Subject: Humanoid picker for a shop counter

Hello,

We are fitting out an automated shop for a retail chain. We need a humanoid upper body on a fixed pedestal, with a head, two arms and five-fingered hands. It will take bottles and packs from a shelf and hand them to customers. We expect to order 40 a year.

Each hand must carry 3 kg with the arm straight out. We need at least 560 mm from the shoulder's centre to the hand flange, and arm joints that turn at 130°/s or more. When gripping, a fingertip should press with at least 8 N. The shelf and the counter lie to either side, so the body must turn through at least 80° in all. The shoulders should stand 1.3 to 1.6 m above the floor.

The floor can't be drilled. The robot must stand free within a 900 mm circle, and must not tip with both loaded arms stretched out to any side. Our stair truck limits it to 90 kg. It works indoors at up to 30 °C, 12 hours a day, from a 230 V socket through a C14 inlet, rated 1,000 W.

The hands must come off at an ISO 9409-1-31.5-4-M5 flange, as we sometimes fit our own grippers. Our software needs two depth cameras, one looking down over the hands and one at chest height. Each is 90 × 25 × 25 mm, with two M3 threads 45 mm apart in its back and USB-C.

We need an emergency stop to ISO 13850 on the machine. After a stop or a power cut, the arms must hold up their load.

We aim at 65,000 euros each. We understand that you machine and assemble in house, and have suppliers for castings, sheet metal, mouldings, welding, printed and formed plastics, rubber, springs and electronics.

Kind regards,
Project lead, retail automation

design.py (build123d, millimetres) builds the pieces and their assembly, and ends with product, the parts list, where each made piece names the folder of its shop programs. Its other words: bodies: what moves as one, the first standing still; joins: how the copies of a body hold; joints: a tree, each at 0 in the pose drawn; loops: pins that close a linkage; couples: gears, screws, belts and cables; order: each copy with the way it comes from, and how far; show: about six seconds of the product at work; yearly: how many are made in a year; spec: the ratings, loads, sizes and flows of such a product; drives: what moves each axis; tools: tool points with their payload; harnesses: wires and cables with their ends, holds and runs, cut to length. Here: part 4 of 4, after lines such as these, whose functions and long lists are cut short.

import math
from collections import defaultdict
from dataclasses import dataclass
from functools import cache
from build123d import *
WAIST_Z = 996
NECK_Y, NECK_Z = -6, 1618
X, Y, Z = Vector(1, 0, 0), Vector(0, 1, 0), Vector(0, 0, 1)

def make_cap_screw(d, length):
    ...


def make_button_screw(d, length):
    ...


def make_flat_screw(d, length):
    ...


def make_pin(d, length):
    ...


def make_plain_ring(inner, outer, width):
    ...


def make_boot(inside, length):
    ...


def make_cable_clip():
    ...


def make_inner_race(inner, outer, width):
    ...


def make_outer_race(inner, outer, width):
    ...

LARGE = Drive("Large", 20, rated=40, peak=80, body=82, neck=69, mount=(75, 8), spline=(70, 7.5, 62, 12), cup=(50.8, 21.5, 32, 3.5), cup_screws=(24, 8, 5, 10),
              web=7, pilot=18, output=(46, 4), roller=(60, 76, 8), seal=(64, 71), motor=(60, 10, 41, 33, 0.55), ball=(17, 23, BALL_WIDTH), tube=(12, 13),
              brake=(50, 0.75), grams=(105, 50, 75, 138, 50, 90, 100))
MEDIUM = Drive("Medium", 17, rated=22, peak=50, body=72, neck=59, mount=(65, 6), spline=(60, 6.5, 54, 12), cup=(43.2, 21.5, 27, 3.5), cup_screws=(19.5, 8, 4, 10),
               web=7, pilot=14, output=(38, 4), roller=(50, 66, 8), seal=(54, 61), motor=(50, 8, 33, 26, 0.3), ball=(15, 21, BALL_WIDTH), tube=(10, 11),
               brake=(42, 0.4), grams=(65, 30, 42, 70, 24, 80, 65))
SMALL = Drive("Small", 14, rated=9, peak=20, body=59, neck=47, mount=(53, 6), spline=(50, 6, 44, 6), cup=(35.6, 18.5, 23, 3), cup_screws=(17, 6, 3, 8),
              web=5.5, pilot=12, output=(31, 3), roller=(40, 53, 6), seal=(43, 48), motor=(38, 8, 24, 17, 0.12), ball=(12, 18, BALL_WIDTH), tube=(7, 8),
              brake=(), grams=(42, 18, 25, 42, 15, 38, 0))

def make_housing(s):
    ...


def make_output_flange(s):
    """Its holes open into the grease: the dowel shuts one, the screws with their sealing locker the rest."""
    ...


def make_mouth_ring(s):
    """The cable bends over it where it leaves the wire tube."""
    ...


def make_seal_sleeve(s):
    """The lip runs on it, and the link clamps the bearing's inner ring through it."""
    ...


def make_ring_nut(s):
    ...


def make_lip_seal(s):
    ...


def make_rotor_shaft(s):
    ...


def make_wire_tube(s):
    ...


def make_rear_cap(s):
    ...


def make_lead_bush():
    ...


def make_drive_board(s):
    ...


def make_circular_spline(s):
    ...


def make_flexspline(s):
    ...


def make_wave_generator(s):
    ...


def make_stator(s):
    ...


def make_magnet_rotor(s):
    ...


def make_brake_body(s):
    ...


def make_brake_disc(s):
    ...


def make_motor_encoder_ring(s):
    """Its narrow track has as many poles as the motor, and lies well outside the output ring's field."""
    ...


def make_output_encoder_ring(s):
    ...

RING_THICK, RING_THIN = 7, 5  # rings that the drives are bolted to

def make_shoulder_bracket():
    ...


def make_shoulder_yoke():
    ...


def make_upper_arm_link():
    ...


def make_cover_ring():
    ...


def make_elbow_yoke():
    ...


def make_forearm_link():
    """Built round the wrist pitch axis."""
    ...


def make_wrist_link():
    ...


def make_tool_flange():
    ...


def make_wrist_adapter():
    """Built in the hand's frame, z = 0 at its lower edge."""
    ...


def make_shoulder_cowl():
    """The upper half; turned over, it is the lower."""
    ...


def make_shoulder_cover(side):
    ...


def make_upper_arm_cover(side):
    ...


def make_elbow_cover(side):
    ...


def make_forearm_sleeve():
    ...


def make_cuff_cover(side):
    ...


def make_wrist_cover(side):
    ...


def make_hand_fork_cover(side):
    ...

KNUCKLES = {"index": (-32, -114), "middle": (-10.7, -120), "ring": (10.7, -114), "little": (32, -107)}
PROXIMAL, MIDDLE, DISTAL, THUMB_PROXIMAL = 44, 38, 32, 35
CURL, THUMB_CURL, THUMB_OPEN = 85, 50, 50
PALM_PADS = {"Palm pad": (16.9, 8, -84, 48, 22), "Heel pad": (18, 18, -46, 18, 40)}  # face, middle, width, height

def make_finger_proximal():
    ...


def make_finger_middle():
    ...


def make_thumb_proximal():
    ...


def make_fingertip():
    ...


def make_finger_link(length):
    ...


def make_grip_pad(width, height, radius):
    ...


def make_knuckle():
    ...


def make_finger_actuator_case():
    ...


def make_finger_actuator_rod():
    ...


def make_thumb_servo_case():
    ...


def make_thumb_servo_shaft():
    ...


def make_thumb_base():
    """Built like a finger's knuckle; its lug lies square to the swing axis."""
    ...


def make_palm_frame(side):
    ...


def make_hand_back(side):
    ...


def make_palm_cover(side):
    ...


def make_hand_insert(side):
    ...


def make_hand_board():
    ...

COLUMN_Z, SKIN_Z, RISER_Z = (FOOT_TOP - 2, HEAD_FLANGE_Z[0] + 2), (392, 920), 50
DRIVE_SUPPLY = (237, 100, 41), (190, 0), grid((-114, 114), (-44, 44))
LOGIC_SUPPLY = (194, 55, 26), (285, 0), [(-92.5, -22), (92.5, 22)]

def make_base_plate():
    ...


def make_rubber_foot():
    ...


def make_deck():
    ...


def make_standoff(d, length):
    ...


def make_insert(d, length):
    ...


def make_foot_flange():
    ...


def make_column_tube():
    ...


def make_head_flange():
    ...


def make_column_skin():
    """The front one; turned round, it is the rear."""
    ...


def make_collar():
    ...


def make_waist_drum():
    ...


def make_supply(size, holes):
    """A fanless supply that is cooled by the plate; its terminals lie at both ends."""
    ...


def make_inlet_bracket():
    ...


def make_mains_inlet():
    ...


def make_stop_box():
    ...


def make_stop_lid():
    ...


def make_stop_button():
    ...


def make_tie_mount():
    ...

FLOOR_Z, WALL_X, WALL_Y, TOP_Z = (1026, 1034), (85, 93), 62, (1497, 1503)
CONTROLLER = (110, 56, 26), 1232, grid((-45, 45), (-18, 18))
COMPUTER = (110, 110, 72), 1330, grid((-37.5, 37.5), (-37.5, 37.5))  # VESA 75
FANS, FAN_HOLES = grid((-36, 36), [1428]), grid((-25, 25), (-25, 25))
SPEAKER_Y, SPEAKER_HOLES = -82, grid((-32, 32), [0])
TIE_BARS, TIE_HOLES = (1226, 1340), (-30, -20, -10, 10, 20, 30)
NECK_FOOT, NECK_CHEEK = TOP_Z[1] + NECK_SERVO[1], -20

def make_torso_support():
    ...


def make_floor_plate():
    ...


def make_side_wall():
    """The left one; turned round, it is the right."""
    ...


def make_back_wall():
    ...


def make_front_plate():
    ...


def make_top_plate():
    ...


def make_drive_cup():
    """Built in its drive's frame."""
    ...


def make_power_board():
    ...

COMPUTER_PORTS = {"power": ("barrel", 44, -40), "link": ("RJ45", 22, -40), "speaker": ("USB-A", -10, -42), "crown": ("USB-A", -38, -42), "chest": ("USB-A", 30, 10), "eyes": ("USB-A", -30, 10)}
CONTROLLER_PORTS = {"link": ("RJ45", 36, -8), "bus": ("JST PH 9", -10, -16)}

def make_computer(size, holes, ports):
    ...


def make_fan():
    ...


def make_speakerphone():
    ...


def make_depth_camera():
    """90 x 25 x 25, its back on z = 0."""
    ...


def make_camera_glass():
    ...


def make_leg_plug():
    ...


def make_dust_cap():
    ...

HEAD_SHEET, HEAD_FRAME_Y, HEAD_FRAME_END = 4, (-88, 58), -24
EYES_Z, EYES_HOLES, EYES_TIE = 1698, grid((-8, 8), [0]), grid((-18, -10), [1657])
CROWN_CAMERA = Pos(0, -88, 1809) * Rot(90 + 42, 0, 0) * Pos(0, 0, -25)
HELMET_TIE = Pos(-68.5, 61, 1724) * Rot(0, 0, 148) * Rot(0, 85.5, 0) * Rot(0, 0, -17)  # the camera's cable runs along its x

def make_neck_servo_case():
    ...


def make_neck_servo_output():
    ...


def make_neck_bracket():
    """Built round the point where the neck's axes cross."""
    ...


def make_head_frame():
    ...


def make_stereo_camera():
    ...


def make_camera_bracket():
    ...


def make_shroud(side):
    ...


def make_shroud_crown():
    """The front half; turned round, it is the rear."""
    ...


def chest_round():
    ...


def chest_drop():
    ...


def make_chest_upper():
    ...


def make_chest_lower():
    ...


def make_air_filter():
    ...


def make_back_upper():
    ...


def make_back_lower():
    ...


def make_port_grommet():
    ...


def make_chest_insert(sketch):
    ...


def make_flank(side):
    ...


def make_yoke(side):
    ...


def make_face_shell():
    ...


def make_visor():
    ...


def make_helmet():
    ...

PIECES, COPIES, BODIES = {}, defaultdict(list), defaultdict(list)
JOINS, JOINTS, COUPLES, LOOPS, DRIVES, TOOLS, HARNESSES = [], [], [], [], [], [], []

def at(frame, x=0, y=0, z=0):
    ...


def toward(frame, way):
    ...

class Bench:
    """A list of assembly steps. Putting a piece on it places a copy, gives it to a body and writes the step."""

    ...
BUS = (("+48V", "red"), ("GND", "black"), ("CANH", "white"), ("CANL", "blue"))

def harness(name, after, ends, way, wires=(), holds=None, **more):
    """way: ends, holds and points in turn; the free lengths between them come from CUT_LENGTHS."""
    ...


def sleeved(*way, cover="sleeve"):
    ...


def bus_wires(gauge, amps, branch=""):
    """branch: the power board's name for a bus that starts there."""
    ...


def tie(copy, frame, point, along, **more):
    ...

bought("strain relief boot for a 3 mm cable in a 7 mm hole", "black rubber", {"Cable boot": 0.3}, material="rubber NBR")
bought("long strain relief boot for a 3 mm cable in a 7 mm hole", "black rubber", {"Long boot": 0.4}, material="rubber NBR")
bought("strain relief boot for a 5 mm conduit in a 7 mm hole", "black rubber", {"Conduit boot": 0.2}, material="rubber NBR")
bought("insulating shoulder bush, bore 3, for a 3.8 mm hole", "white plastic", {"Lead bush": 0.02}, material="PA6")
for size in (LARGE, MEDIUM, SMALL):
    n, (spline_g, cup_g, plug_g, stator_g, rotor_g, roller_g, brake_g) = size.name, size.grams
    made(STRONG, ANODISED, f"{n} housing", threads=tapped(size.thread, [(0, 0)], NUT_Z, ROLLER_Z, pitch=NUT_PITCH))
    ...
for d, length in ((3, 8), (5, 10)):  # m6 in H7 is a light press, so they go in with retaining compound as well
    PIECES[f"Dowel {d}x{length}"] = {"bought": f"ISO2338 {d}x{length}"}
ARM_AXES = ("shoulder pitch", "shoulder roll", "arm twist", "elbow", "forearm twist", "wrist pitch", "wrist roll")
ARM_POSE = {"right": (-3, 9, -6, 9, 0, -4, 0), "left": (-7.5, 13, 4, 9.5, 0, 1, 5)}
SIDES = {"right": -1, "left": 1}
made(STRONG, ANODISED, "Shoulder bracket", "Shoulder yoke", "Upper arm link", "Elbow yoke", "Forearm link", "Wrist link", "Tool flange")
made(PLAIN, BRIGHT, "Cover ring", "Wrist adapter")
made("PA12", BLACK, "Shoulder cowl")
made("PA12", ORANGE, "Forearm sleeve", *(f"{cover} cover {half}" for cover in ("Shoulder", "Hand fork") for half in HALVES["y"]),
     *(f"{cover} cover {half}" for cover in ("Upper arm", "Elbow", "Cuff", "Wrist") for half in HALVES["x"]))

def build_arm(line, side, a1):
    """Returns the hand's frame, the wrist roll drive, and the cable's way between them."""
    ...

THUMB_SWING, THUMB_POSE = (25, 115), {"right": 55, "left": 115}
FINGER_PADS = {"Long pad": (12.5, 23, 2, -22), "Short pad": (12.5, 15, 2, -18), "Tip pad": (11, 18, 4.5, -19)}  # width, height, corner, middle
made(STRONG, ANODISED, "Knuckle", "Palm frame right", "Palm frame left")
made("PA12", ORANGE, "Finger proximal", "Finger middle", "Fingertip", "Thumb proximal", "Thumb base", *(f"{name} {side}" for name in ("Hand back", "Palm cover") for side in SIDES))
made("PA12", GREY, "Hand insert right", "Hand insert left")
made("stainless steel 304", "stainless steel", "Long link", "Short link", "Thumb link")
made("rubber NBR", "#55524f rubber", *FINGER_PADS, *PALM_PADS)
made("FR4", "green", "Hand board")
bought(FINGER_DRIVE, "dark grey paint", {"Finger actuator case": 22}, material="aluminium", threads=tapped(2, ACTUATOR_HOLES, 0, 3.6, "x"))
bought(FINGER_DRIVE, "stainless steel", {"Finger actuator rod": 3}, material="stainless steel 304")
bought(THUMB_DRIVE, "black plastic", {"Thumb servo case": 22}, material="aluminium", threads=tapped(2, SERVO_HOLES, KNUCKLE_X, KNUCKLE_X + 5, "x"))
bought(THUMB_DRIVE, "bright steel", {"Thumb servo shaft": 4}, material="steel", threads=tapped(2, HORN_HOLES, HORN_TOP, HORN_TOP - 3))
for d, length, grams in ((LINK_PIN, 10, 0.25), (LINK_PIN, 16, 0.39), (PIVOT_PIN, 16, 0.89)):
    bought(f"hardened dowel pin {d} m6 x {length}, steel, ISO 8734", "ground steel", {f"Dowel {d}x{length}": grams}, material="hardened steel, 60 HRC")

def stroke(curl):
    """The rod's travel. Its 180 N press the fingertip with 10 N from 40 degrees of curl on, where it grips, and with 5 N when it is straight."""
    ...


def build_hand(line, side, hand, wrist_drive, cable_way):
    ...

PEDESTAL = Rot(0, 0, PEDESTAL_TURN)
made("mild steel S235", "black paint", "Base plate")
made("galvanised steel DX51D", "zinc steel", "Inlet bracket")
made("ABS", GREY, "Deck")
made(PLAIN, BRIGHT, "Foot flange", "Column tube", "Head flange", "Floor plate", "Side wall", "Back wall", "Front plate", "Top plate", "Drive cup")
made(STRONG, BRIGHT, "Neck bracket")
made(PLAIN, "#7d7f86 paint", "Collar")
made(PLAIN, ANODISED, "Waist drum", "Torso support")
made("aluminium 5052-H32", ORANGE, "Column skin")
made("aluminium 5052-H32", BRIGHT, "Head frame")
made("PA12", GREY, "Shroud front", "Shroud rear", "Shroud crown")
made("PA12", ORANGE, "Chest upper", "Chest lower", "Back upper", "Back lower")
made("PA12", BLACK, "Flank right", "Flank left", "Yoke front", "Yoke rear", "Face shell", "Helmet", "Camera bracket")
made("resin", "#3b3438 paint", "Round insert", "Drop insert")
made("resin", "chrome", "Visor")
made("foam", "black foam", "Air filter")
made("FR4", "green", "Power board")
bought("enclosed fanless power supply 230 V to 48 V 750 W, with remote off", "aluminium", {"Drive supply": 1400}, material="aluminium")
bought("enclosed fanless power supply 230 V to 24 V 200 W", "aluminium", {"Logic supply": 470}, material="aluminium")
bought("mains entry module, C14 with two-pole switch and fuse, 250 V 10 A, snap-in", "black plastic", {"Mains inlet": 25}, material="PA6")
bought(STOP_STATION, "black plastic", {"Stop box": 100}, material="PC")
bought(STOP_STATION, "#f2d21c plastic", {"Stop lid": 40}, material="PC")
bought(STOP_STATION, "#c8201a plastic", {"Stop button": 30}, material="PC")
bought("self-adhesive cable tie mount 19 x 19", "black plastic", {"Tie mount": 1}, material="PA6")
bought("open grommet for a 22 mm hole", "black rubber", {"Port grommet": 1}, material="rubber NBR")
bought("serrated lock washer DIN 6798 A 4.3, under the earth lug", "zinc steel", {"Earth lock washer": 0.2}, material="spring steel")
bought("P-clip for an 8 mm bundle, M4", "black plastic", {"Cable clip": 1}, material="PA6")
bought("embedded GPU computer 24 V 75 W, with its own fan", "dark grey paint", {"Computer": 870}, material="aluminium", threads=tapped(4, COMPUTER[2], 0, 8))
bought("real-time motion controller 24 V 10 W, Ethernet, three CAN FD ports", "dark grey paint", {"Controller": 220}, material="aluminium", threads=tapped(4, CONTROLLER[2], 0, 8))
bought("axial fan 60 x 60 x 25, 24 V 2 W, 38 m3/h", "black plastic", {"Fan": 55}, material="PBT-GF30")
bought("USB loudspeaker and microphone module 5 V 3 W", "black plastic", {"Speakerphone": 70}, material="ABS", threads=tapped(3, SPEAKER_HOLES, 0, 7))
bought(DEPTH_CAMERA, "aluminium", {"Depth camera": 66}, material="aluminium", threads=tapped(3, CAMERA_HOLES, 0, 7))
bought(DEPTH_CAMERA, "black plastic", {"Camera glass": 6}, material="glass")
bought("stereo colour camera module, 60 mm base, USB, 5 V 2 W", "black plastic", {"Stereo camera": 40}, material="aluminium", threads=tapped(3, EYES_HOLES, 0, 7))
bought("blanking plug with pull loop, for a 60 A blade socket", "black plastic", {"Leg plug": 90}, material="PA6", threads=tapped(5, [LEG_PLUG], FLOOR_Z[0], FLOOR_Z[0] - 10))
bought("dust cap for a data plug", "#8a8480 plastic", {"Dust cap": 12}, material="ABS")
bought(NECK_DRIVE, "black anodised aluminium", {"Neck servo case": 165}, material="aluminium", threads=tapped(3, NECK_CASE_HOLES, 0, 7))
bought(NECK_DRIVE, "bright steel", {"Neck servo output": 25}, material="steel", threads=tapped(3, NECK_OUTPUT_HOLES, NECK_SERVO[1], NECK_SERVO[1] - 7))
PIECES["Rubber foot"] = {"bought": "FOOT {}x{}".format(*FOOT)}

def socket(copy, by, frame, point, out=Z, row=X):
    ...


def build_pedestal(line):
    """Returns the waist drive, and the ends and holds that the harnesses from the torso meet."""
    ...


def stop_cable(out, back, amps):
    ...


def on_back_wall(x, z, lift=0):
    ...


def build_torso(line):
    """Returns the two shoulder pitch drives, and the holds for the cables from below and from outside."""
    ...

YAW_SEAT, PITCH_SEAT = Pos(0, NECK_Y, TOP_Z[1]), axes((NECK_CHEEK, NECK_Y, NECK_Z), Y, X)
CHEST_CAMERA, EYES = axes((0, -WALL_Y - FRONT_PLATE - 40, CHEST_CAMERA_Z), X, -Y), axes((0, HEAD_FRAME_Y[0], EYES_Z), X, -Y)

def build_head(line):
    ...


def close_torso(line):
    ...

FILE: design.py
# Rails: 230 V mains, 10 A fuse and switch in the inlet, to both supplies; the base plate is earthed at its own screw, and bracket and column through bare threads in it.
#   +48V, 15.7 A, from the drive supply up the riser, through a 15 A fuse and relay K1 on the power board, then fused at 5 A for each arm and the waist.
#   +24V, 8.4 A, from the logic supply up the riser, fused at 5 A: computer 3.1 A; behind a 1.5 A fuse controller 0.4 A, two fans 0.1 A each, the stop button and K1's coil.
#   Neck 24 V, fused at 2 A, from +48V on the power board. Hand 12 V, 3.5 A, from +48V on each hand board, fused at 1 A for each actuator. 5 V over USB from the computer to cameras and speakerphone.
# Each of the fifteen joint motors has its bridge, both encoder chips and the brake's switch on the board behind it; +48V and CAN run from board to board.
# The stop button's first contact turns the drive supply off; its second drops K1, and the controller reads it. The brakes fall in, and the computers stay on.
# On release K1 closes before the supply ramps up, so it switches no inrush; the drives stay braked until the controller is told to go on.
def wire_torso(waist, base, shoulders, held):
    here, board, spot, laid = Pos(), "Power board-1", lambda *point: at(PEDESTAL, *point), "@chest camera"
    header = lambda ref, **more: {"board": board, "ref": ref, **more}
    wall_ties = lambda sign, y: {name: tie(f"Side wall-{1 + (sign > 0)}", here, (sign * (WALL_X[0] - 1.8), y, z), Z) for name, z in zip("tu", TIE_BARS)}

    def port(piece, name):
        (size, z, _), (kind, x, y) = (COMPUTER, COMPUTER_PORTS[name]) if piece == "Computer" else (CONTROLLER, CONTROLLER_PORTS[name])
        return {**socket(f"{piece}-1", kind, on_back_wall(0, z), (x, y, size[2])), "keyed": "any like port will do"}

    def usb(name, after, end, way, holds=None, d=3.5):
        harness(f"{name} USB", after, {"a": end, "b": port("Computer", name)}, ["a", *way, "b"], holds=holds, cables=[{"kind": "USB flex robot cable", "d": d, "from": "a", "to": "b", "amps": 0.7}])

    def pair(gauge, amps, net="+24V"):
        return [[net, "a.1", "b.1", f"AWG{gauge} red", amps], ["GND", "a.2", "b.2", f"AWG{gauge} black", amps]]

    harness("riser", board, {"drive": base["drive"], "logic": base["logic"], "a": header("J1", fitted_in_place=True), "b": header("J2", fitted_in_place=True)},
            (["drive", spot(180, -150, 28), "t"], ["logic", spot(275, -135, 28), spot(220, -162, 26), "t"],
             sleeved("t", spot(60, -155, 34), spot(5, -115, 48), spot(0, -60, RISER_Z), spot(0, -10, 80), [0, 0, 300], [0, 0, 860], [0, 0, 920], [0, 0, WAIST_Z], "u", cover="braid"),
             ["u", [-8, -12, 1095], [-14, -8, 1128], "a"], ["u", [8, -8, 1095], [16, -2, 1128], "b"]),
            [["+48V_IN", "drive.+", "a.2", "AWG14 silicone red", 12], ["GND", "drive.-", "a.1", "AWG14 silicone black", 12],
             ["+24V_IN", "logic.+", "b.2", "AWG18 silicone orange", 4], ["GND", "logic.-", "b.1", "AWG18 silicone black", 4]],
            {"t": base["tie"], "u": held["riser"]})
    harness("waist bus", board, {"a": header("J5", keyed="by its length", fitted_in_place=True), "b": waist.plug("J1", after=waist.board)},
            (["a", [-58, 18, 1078], [-54, 34, 1052], "t"], sleeved("t", [-58, 44, 1000], [-86, 15, 984], [-84, -30, 984], [-58, -52, 972], "u"),
             ["u", spot(0, -62, 937), spot(0, -46, 932), spot(4, -42, 914), spot(12, -26, 912), "b"]), bus_wires(22, 1.5, "BODY"), {"t": held["waist"], "u": base["boot"]})
    for (side, sign), ref, fan in zip(SIDES.items(), ("J3", "J4"), ("J10", "J11")):
        harness(f"{side} arm bus", laid, {"a": header(ref, keyed="by its side"), "b": shoulders[side].plug("J1")},
                ["a", [sign * 66, 15, 1175], "t", [sign * 82, 15, 1285], "u", [sign * 80, 7 + sign * 8, 1390], [sign * 86, sign * 14, 1414], "b"], bus_wires(22, 4.5, side.upper()), wall_ties(sign, 15))
        harness(f"{side} fan lead", laid, {"a": header(fan, keyed="either fan header will do"), "b": socket(f"Fan-{1 + (sign > 0)}", "lead", on_back_wall(*FANS[sign > 0]), (sign * 30, -15, 12), X * sign, Y)},
                ["a", [sign * 56, 5, 1185], "t", [sign * 82, -15, 1285], "u", [sign * 76, 15, 1380], [sign * 79, 44, 1402], "b"], pair(26, 0.1, "+24V_AUX"), wall_ties(sign, -15))
    harness("computer power", laid, {"a": header("J8"), "b": port("Computer", "power")}, ["a", [58, -10, 1120], [50, -58, 1210], [45, -62, 1275], "b"], pair(20, 3.1))
    signals = ("+24V_AUX", "GND", "RIGHT_H", "RIGHT_L", "LEFT_H", "LEFT_L", "BODY_H", "BODY_L", "STOP")
    harness("controller bus", laid, {"a": header("J9"), "b": port("Controller", "bus")}, ["a", [-10, 20, 1180], [-10, 16, 1205], "b"],
            [[net, f"a.{k}", f"b.{k}", f"AWG26 {colour}", 0.4 if k < 3 else 0.05] for k, (net, colour) in enumerate(zip(signals, ("red", "black", *["white", "blue"] * 3, "yellow")), 1)])
    harness("Ethernet", laid, {"a": port("Controller", "link"), "b": port("Computer", "link")}, ["a", [34, -35, 1222], [28, -72, 1252], "b"], cables=[{"kind": "Cat6", "d": 4, "from": "a", "to": "b"}])
    neck_wires = lambda amps: [[net, f"a.{k}", f"b.{k}", f"AWG26 silicone {colour}", amps if k < 3 else 0.05] for k, (net, (_, colour)) in enumerate(zip(("+24V_NECK", "GND", "BODY_H", "BODY_L"), BUS), 1)]
    servo = lambda k, seat, point, out, row: {**socket(f"Neck servo case-{k}", "JST PH 4", seat, point, out, row), "keyed": "either socket will do: both are on one bus"}
    harness("yaw bus", laid, {"a": header("J6"), "b": servo(1, YAW_SEAT, (22, 0, 9), X, Y)}, sleeved("a", [45, 0, 1175], "t", [82, -25, 1285], "u", [62, -12, 1440], [56, -6, 1495], [42, -6, 1512], "b"),
            neck_wires(1.6), wall_ties(1, -25))
    harness("pitch bus", "Neck servo case-2", {"a": servo(1, YAW_SEAT, (22, 0, 26), X, Y), "b": servo(2, PITCH_SEAT, (0, -22, -NECK_CHEEK), -Y, X)},
            ["a", [38, NECK_Y, 1537], [32, NECK_Y, 1556], [8, NECK_Y, 1570], "b"], neck_wires(0.8))
    usb("speaker", laid, socket("Speakerphone-1", "lead", here, (-10, SPEAKER_Y, FLOOR_Z[1] + 22)), [[-10, -80, 1200], [-10, -66, 1275]])
    usb("chest", laid, socket("Depth camera-1", "USB-C", CHEST_CAMERA, (30, -12.5, 10), -Y), [[30, -116, 1385], [30, -85, 1345]])
    usb("eyes", "Stereo camera-1", socket("Stereo camera-1", "lead", EYES, (-14, -11, 3), -Y),
        ["t", [-17, -88, 1632], [-24, -70, 1626], [-29, -45, 1644], [-31, -20, 1640], [-31, -6, 1612], "u", [-40, -8, 1532], [-55, -8, 1500], [-64, -20, 1420], [-68, -50, 1358], [-52, -78, 1342]],
        {"t": tie("Head frame-1", here, (-14, HEAD_FRAME_Y[0] - 1.8, EYES_TIE[0][1]), -Z), "u": tie("Neck bracket-1", here, (NECK_CHEEK - 6.8, NECK_Y, NECK_FOOT + 27), -Z)}, 3)
    usb("crown", "@back", {**socket("Depth camera-2", "USB-C", CROWN_CAMERA, (-36, 0, 0), -Z, Y), "exit": toward(CROWN_CAMERA, Vector(-0.6, -0.8, 0))},
        [[-66, -20, 1812], [-72, 38, 1772], "g", [-105, 125, 1565], [-127, 150, 1500], [-179, 195, 1375], [-220, 230, 1224], [-198, 235, 1165], [-143, 215, 1150],
         [-85, 175, 1200], [-70, 130, 1212], "t", [-68, -10, 1218], [-55, -68, 1255]], {"g": tie("Helmet-1", HELMET_TIE, (0, 0, 0), X), "t": held["crown"]}, 5)
    harness("relay stop", "@back", {"a": header("J7", fitted_in_place=True), "b": base["stop"]},
            ["a", [64, 5, 1140], [70, -10, 1185], [70, 25, 1210], "t", [58, 108, 1212], [42, 140, 1210], [32, 172, 1160], [28, 170, 900], [30, 170, 500],
             spot(-112, 200, 240), spot(-126, 300, 160), spot(-132, 290, 94), "b"],
            holds={"t": held["stop"]}, cables=[stop_cable("+24V_AUX", "STOP", 0.05)])


# ---------------------------------------------------------------- the robot
LINE = Bench()
WAIST, BASE = build_pedestal(LINE)
SHOULDERS, HELD = build_torso(LINE)
build_head(LINE)
wire_torso(WAIST, BASE, SHOULDERS, HELD)
close_torso(LINE)
for arm in SIDES:
    build_hand(LINE, arm, *build_arm(LINE, arm, SHOULDERS[arm]))


def reach(side, *angles):
    """A move of one arm to the robot's own joint angles."""
    return {f"{side} {name}": angle - drawn for name, angle, drawn in zip(ARM_AXES, angles, ARM_POSE[side])}


def grasp(side, share, swing=105):
    return {**{f"{side} {finger} rod": stroke(share * CURL) for finger in KNUCKLES}, f"{side} thumb rod": stroke(0.5 * share * THUMB_CURL), f"{side} thumb swing": swing - THUMB_POSE[side]}


SHOW = [
    {"move": {"waist": 40, "neck yaw": 25, "neck pitch": 20, **reach("left", 45, 20, 10, 55, -35, -10, 0), **grasp("left", 0)}, "seconds": 1.5},
    {"move": grasp("left", 0.5), "seconds": 0.6},
    {"move": {"waist": -20, "neck yaw": -20, "neck pitch": 0, **reach("left", 15, 15, -15, 95, -35, -20, 0), **reach("right", 20, 25, -20, 80, 50, 15, -15), **grasp("right", 0.15, 40)}, "seconds": 1.6},
    {"move": {"neck pitch": 12, **reach("left", 55, 10, -10, 40, -35, -5, 15)}, "seconds": 1},
    {"move": grasp("left", 0), "seconds": 0.5},
    {"move": {"waist": 0, "neck yaw": 0, "neck pitch": 0, **{name: 0 for side in SIDES for name in {**reach(side, *ARM_POSE[side]), **grasp(side, 0)}}}, "seconds": 1.4},
]


def copies(piece, shape):
    return [place * shape for place in COPIES[piece]]


if __name__ == "__main__":
    assembly = Compound(children=[
        *copies("Cable boot", make_boot(2.8, 5)),  # Cable boot
        *copies("Long boot", make_boot(2.8, RING_THICK + 0.5)),  # Long boot
        *copies("Conduit boot", make_boot(4.8, 5)),  # Conduit boot
        *copies("Lead bush", make_lead_bush()),  # Lead bush
        *copies("Large housing", make_housing(LARGE)),  # Large housing
        *copies("Large ring nut", make_ring_nut(LARGE)),  # Large ring nut

        *copies("Large output flange", make_output_flange(LARGE)),  # Large output flange
        *copies("Large rear cap", make_rear_cap(LARGE)),  # Large rear cap
        *copies("Large rotor shaft", make_rotor_shaft(LARGE)),  # Large rotor shaft
        *copies("Large seal sleeve", make_seal_sleeve(LARGE)),  # Large seal sleeve
        *copies("Large wire tube", make_wire_tube(LARGE)),  # Large wire tube
        *copies("Large drive board", make_drive_board(LARGE)),  # Large drive board
        *copies("Large circular spline", make_circular_spline(LARGE)),  # Large circular spline
        *copies("Large flexspline", make_flexspline(LARGE)),  # Large flexspline
        *copies("Large wave generator", make_wave_generator(LARGE)),  # Large wave generator
        *copies("Large stator", make_stator(LARGE)),  # Large stator
        *copies("Large magnet rotor", make_magnet_rotor(LARGE)),  # Large magnet rotor
        *copies("Large roller bearing inner ring", make_inner_race(*LARGE.roller)),  # Large roller bearing inner ring
        *copies("Large roller bearing outer ring", make_outer_race(*LARGE.roller)),  # Large roller bearing outer ring
        *copies("Large ball bearing inner ring", make_inner_race(*LARGE.ball)),  # Large ball bearing inner ring
        *copies("Large ball bearing outer ring", make_outer_race(*LARGE.ball)),  # Large ball bearing outer ring
        *copies("Large wave washer", make_plain_ring(LARGE.ball[1] - 2.6, LARGE.ball[1] - 0.2, 0.5)),  # Large wave washer
        *copies("Large mouth ring", make_mouth_ring(LARGE)),  # Large mouth ring
        *copies("Large lip seal", make_lip_seal(LARGE)),  # Large lip seal
        *copies("Large motor encoder ring", make_motor_encoder_ring(LARGE)),  # Large motor encoder ring
        *copies("Large output encoder ring", make_output_encoder_ring(LARGE)),  # Large output encoder ring
        *copies("Large brake body", make_brake_body(LARGE)),  # Large brake body
        *copies("Large brake disc", make_brake_disc(LARGE)),  # Large brake disc
        *copies("Medium housing", make_housing(MEDIUM)),  # Medium housing
        *copies("Medium ring nut", make_ring_nut(MEDIUM)),  # Medium ring nut
        *copies("Medium output flange", make_output_flange(MEDIUM)),  # Medium output flange
        *copies("Medium rear cap", make_rear_cap(MEDIUM)),  # Medium rear cap
        *copies("Medium rotor shaft", make_rotor_shaft(MEDIUM)),  # Medium rotor shaft
        *copies("Medium seal sleeve", make_seal_sleeve(MEDIUM)),  # Medium seal sleeve
        *copies("Medium wire tube", make_wire_tube(MEDIUM)),  # Medium wire tube
        *copies("Medium drive board", make_drive_board(MEDIUM)),  # Medium drive board
        *copies("Medium circular spline", make_circular_spline(MEDIUM)),  # Medium circular spline
        *copies("Medium flexspline", make_flexspline(MEDIUM)),  # Medium flexspline
        *copies("Medium wave generator", make_wave_generator(MEDIUM)),  # Medium wave generator
        *copies("Medium stator", make_stator(MEDIUM)),  # Medium stator
        *copies("Medium magnet rotor", make_magnet_rotor(MEDIUM)),  # Medium magnet rotor
        *copies("Medium roller bearing inner ring", make_inner_race(*MEDIUM.roller)),  # Medium roller bearing inner ring
        *copies("Medium roller bearing outer ring", make_outer_race(*MEDIUM.roller)),  # Medium roller bearing outer ring
        *copies("Medium ball bearing inner ring", make_inner_race(*MEDIUM.ball)),  # Medium ball bearing inner ring
        *copies("Medium ball bearing outer ring", make_outer_race(*MEDIUM.ball)),  # Medium ball bearing outer ring
        *copies("Medium wave washer", make_plain_ring(MEDIUM.ball[1] - 2.6, MEDIUM.ball[1] - 0.2, 0.5)),  # Medium wave washer
        *copies("Medium mouth ring", make_mouth_ring(MEDIUM)),  # Medium mouth ring
        *copies("Medium lip seal", make_lip_seal(MEDIUM)),  # Medium lip seal
        *copies("Medium motor encoder ring", make_motor_encoder_ring(MEDIUM)),  # Medium motor encoder ring
        *copies("Medium output encoder ring", make_output_encoder_ring(MEDIUM)),  # Medium output encoder ring
        *copies("Medium brake body", make_brake_body(MEDIUM)),  # Medium brake body
        *copies("Medium brake disc", make_brake_disc(MEDIUM)),  # Medium brake disc
        *copies("Small housing", make_housing(SMALL)),  # Small housing
        *copies("Small ring nut", make_ring_nut(SMALL)),  # Small ring nut
        *copies("Small output flange", make_output_flange(SMALL)),  # Small output flange
        *copies("Small rear cap", make_rear_cap(SMALL)),  # Small rear cap
        *copies("Small rotor shaft", make_rotor_shaft(SMALL)),  # Small rotor shaft
        *copies("Small seal sleeve", make_seal_sleeve(SMALL)),  # Small seal sleeve
        *copies("Small wire tube", make_wire_tube(SMALL)),  # Small wire tube
        *copies("Small drive board", make_drive_board(SMALL)),  # Small drive board
        *copies("Small circular spline", make_circular_spline(SMALL)),  # Small circular spline
        *copies("Small flexspline", make_flexspline(SMALL)),  # Small flexspline
        *copies("Small wave generator", make_wave_generator(SMALL)),  # Small wave generator
        *copies("Small stator", make_stator(SMALL)),  # Small stator
        *copies("Small magnet rotor", make_magnet_rotor(SMALL)),  # Small magnet rotor
        *copies("Small roller bearing inner ring", make_inner_race(*SMALL.roller)),  # Small roller bearing inner ring
        *copies("Small roller bearing outer ring", make_outer_race(*SMALL.roller)),  # Small roller bearing outer ring
        *copies("Small ball bearing inner ring", make_inner_race(*SMALL.ball)),  # Small ball bearing inner ring
        *copies("Small ball bearing outer ring", make_outer_race(*SMALL.ball)),  # Small ball bearing outer ring
        *copies("Small wave washer", make_plain_ring(SMALL.ball[1] - 2.6, SMALL.ball[1] - 0.2, 0.5)),  # Small wave washer
        *copies("Small mouth ring", make_mouth_ring(SMALL)),  # Small mouth ring
        *copies("Small lip seal", make_lip_seal(SMALL)),  # Small lip seal
        *copies("Small motor encoder ring", make_motor_encoder_ring(SMALL)),  # Small motor encoder ring
        *copies("Small output encoder ring", make_output_encoder_ring(SMALL)),  # Small output encoder ring
        *copies("Dowel 3x8", make_pin(3, 8)),  # Dowel 3x8
        *copies("Dowel 5x10", make_pin(5, 10)),  # Dowel 5x10
        *copies("Shoulder bracket", make_shoulder_bracket()),  # Shoulder bracket
        *copies("Shoulder yoke", make_shoulder_yoke()),  # Shoulder yoke
        *copies("Upper arm link", make_upper_arm_link()),  # Upper arm link
        *copies("Elbow yoke", make_elbow_yoke()),  # Elbow yoke
        *copies("Forearm link", make_forearm_link()),  # Forearm link
        *copies("Wrist link", make_wrist_link()),  # Wrist link
        *copies("Tool flange", make_tool_flange()),  # Tool flange
        *copies("Cover ring", make_cover_ring()),  # Cover ring
        *copies("Wrist adapter", make_wrist_adapter()),  # Wrist adapter
        *copies("Shoulder cowl", make_shoulder_cowl()),  # Shoulder cowl
        *copies("Forearm sleeve", make_forearm_sleeve()),  # Forearm sleeve
        *copies("Shoulder cover front", make_shoulder_cover(-1)),  # Shoulder cover front
        *copies("Shoulder cover rear", make_shoulder_cover(1)),  # Shoulder cover rear
        *copies("Hand fork cover front", make_hand_fork_cover(-1)),  # Hand fork cover front
        *copies("Hand fork cover rear", make_hand_fork_cover(1)),  # Hand fork cover rear
        *copies("Upper arm cover right", make_upper_arm_cover(-1)),  # Upper arm cover right
        *copies("Upper arm cover left", make_upper_arm_cover(1)),  # Upper arm cover left
        *copies("Elbow cover right", make_elbow_cover(-1)),  # Elbow cover right
        *copies("Elbow cover left", make_elbow_cover(1)),  # Elbow cover left
        *copies("Cuff cover right", make_cuff_cover(-1)),  # Cuff cover right
        *copies("Cuff cover left", make_cuff_cover(1)),  # Cuff cover left
        *copies("Wrist cover right", make_wrist_cover(-1)),  # Wrist cover right
        *copies("Wrist cover left", make_wrist_cover(1)),  # Wrist cover left
        *copies("Knuckle", make_knuckle()),  # Knuckle
        *copies("Palm frame right", make_palm_frame(-1)),  # Palm frame right
        *copies("Palm frame left", make_palm_frame(1)),  # Palm frame left
        *copies("Finger proximal", make_finger_proximal()),  # Finger proximal
        *copies("Finger middle", make_finger_middle()),  # Finger middle
        *copies("Fingertip", make_fingertip()),  # Fingertip
        *copies("Thumb proximal", make_thumb_proximal()),  # Thumb proximal
        *copies("Thumb base", make_thumb_base()),  # Thumb base
        *copies("Hand back right", make_hand_back(-1)),  # Hand back right
        *copies("Hand back left", make_hand_back(1)),  # Hand back left
        *copies("Palm cover right", make_palm_cover(-1)),  # Palm cover right
        *copies("Palm cover left", make_palm_cover(1)),  # Palm cover left
        *copies("Hand insert right", make_hand_insert(-1)),  # Hand insert right
        *copies("Hand insert left", make_hand_insert(1)),  # Hand insert left
        *copies("Long link", make_finger_link(PROXIMAL)),  # Long link
        *copies("Short link", make_finger_link(MIDDLE)),  # Short link
        *copies("Thumb link", make_finger_link(THUMB_PROXIMAL)),  # Thumb link
        *copies("Long pad", make_grip_pad(*FINGER_PADS["Long pad"][:3])),  # Long pad
        *copies("Short pad", make_grip_pad(*FINGER_PADS["Short pad"][:3])),  # Short pad
        *copies("Tip pad", make_grip_pad(*FINGER_PADS["Tip pad"][:3])),  # Tip pad
        *copies("Palm pad", make_grip_pad(*PALM_PADS["Palm pad"][3:], 8)),  # Palm pad
        *copies("Heel pad", make_grip_pad(*PALM_PADS["Heel pad"][3:], 8)),  # Heel pad
        *copies("Hand board", make_hand_board()),  # Hand board
        *copies("Finger actuator case", make_finger_actuator_case()),  # Finger actuator case
        *copies("Finger actuator rod", make_finger_actuator_rod()),  # Finger actuator rod
        *copies("Thumb servo case", make_thumb_servo_case()),  # Thumb servo case
        *copies("Thumb servo shaft", make_thumb_servo_shaft()),  # Thumb servo shaft
        *copies("Dowel 2x10", make_pin(2, 10)),  # Dowel 2x10
        *copies("Dowel 2x16", make_pin(2, 16)),  # Dowel 2x16
        *copies("Dowel 3x16", make_pin(3, 16)),  # Dowel 3x16
        *copies("Base plate", make_base_plate()),  # Base plate
        *copies("Inlet bracket", make_inlet_bracket()),  # Inlet bracket
        *copies("Deck", make_deck()),  # Deck
        *copies("Foot flange", make_foot_flange()),  # Foot flange
        *copies("Column tube", make_column_tube()),  # Column tube
        *copies("Head flange", make_head_flange()),  # Head flange
        *copies("Floor plate", make_floor_plate()),  # Floor plate
        *copies("Side wall", make_side_wall()),  # Side wall
        *copies("Back wall", make_back_wall()),  # Back wall
        *copies("Front plate", make_front_plate()),  # Front plate
        *copies("Top plate", make_top_plate()),  # Top plate
        *copies("Drive cup", make_drive_cup()),  # Drive cup
        *copies("Neck bracket", make_neck_bracket()),  # Neck bracket
        *copies("Collar", make_collar()),  # Collar
        *copies("Waist drum", make_waist_drum()),  # Waist drum
        *copies("Torso support", make_torso_support()),  # Torso support
        *copies("Column skin", make_column_skin()),  # Column skin
        *copies("Head frame", make_head_frame()),  # Head frame
        *copies("Shroud front", make_shroud(-1)),  # Shroud front
        *copies("Shroud rear", make_shroud(1)),  # Shroud rear
        *copies("Shroud crown", make_shroud_crown()),  # Shroud crown
        *copies("Chest upper", make_chest_upper()),  # Chest upper
        *copies("Chest lower", make_chest_lower()),  # Chest lower
        *copies("Back upper", make_back_upper()),  # Back upper
        *copies("Back lower", make_back_lower()),  # Back lower
        *copies("Flank right", make_flank(-1)),  # Flank right
        *copies("Flank left", make_flank(1)),  # Flank left
        *copies("Yoke front", make_yoke(-1)),  # Yoke front
        *copies("Yoke rear", make_yoke(1)),  # Yoke rear
        *copies("Face shell", make_face_shell()),  # Face shell
        *copies("Helmet", make_helmet()),  # Helmet
        *copies("Camera bracket", make_camera_bracket()),  # Camera bracket
        *copies("Round insert", make_chest_insert(chest_round())),  # Round insert
        *copies("Drop insert", make_chest_insert(chest_drop())),  # Drop insert
        *copies("Visor", make_visor()),  # Visor
        *copies("Air filter", make_air_filter()),  # Air filter
        *copies("Power board", make_power_board()),  # Power board
        *copies("Drive supply", make_supply(*DRIVE_SUPPLY[::2])),  # Drive supply
        *copies("Logic supply", make_supply(*LOGIC_SUPPLY[::2])),  # Logic supply
        *copies("Mains inlet", make_mains_inlet()),  # Mains inlet
        *copies("Stop box", make_stop_box()),  # Stop box
        *copies("Stop lid", make_stop_lid()),  # Stop lid
        *copies("Stop button", make_stop_button()),  # Stop button
        *copies("Tie mount", make_tie_mount()),  # Tie mount
        *copies("Port grommet", make_port_grommet()),  # Port grommet
        *copies("Earth lock washer", make_plain_ring(4.3, 8, 0.5)),  # Earth lock washer
        *copies("Cable clip", make_cable_clip()),  # Cable clip
        *copies("Computer", make_computer(*COMPUTER[::2], COMPUTER_PORTS)),  # Computer
        *copies("Controller", make_computer(*CONTROLLER[::2], CONTROLLER_PORTS)),  # Controller
        *copies("Fan", make_fan()),  # Fan
        *copies("Speakerphone", make_speakerphone()),  # Speakerphone
        *copies("Depth camera", make_depth_camera()),  # Depth camera
        *copies("Camera glass", make_camera_glass()),  # Camera glass
        *copies("Stereo camera", make_stereo_camera()),  # Stereo camera
        *copies("Leg plug", make_leg_plug()),  # Leg plug
        *copies("Dust cap", make_dust_cap()),  # Dust cap
        *copies("Neck servo case", make_neck_servo_case()),  # Neck servo case
        *copies("Neck servo output", make_neck_servo_output()),  # Neck servo output
        *copies("Rubber foot", make_rubber_foot()),  # Rubber foot
        *copies("Cap screw M4x10", make_cap_screw(4, 10)),  # Cap screw M4x10
        *copies("Cap screw M4x8", make_cap_screw(4, 8)),  # Cap screw M4x8
        *copies("Cap screw M10x25", make_cap_screw(10, 25)),  # Cap screw M10x25
        *copies("Standoff M4x40", make_standoff(4, 40)),  # Standoff M4x40
        *copies("Standoff M4x50", make_standoff(4, 50)),  # Standoff M4x50
        *copies("Button screw M4x10", make_button_screw(4, 10)),  # Button screw M4x10
        *copies("Button screw M3x6", make_button_screw(3, 6)),  # Button screw M3x6
        *copies("Insert M4x6", make_insert(4, 6)),  # Insert M4x6
        *copies("Cap screw M4x14", make_cap_screw(4, 14)),  # Cap screw M4x14
        *copies("Cap screw M8x25", make_cap_screw(8, 25)),  # Cap screw M8x25
        *copies("Cap screw M2x6", make_cap_screw(2, 6)),  # Cap screw M2x6
        *copies("Cap screw M3x12", make_cap_screw(3, 12)),  # Cap screw M3x12
        *copies("Cap screw M2x12", make_cap_screw(2, 12)),  # Cap screw M2x12
        *copies("Cap screw M4x12", make_cap_screw(4, 12)),  # Cap screw M4x12
        *copies("Cap screw M4x16", make_cap_screw(4, 16)),  # Cap screw M4x16
        *copies("Standoff M4x55", make_standoff(4, 55)),  # Standoff M4x55
        *copies("Cap screw M3x14", make_cap_screw(3, 14)),  # Cap screw M3x14
        *copies("Cap screw M5x16", make_cap_screw(5, 16)),  # Cap screw M5x16
        *copies("Cap screw M4x30", make_cap_screw(4, 30)),  # Cap screw M4x30
        *copies("Standoff M4x25", make_standoff(4, 25)),  # Standoff M4x25
        *copies("Standoff M3x10", make_standoff(3, 10)),  # Standoff M3x10
        *copies("Cap screw M3x6", make_cap_screw(3, 6)),  # Cap screw M3x6
        *copies("Button screw M4x12", make_button_screw(4, 12)),  # Button screw M4x12
        *copies("Standoff M3x40", make_standoff(3, 40)),  # Standoff M3x40
        *copies("Cap screw M3x10", make_cap_screw(3, 10)),  # Cap screw M3x10
        *copies("Insert M3x6", make_insert(3, 6)),  # Insert M3x6
        *copies("Insert M2.5x4", make_insert(2.5, 4)),  # Insert M2.5x4
        *copies("Cap screw M3x8", make_cap_screw(3, 8)),  # Cap screw M3x8
        *copies("Cap screw M2.5x8", make_cap_screw(2.5, 8)),  # Cap screw M2.5x8
        *copies("Button screw M3x10", make_button_screw(3, 10)),  # Button screw M3x10
        *copies("Cap screw M2.5x6", make_cap_screw(2.5, 6)),  # Cap screw M2.5x6
        *copies("Button screw M2.5x8", make_button_screw(2.5, 8)),  # Button screw M2.5x8
        *copies("Cap screw M5x10", make_cap_screw(5, 10)),  # Cap screw M5x10
        *copies("Cap screw M5x12", make_cap_screw(5, 12)),  # Cap screw M5x12
        *copies("Cap screw M2x8", make_cap_screw(2, 8)),  # Cap screw M2x8
        *copies("Cap screw M2x4", make_cap_screw(2, 4)),  # Cap screw M2x4
        *copies("Flat screw M2.5x8", make_flat_screw(2.5, 8)),  # Flat screw M2.5x8
    ])

product = {
    "name": "NAVIAI humanoid upper body on a pedestal",
    "yearly": 40,
    "pieces": PIECES,
    "bodies": BODIES,
    "joins": JOINS,
    "joints": JOINTS,
    "couples": COUPLES,
    "loops": LOOPS,
    "drives": DRIVES,
    "tools": TOOLS,
    "harnesses": HARNESSES,
    "order": LINE.steps,
    "show": SHOW,
    "spec": {"grams": 81000, "volts": 230, "watts": 1000},
}
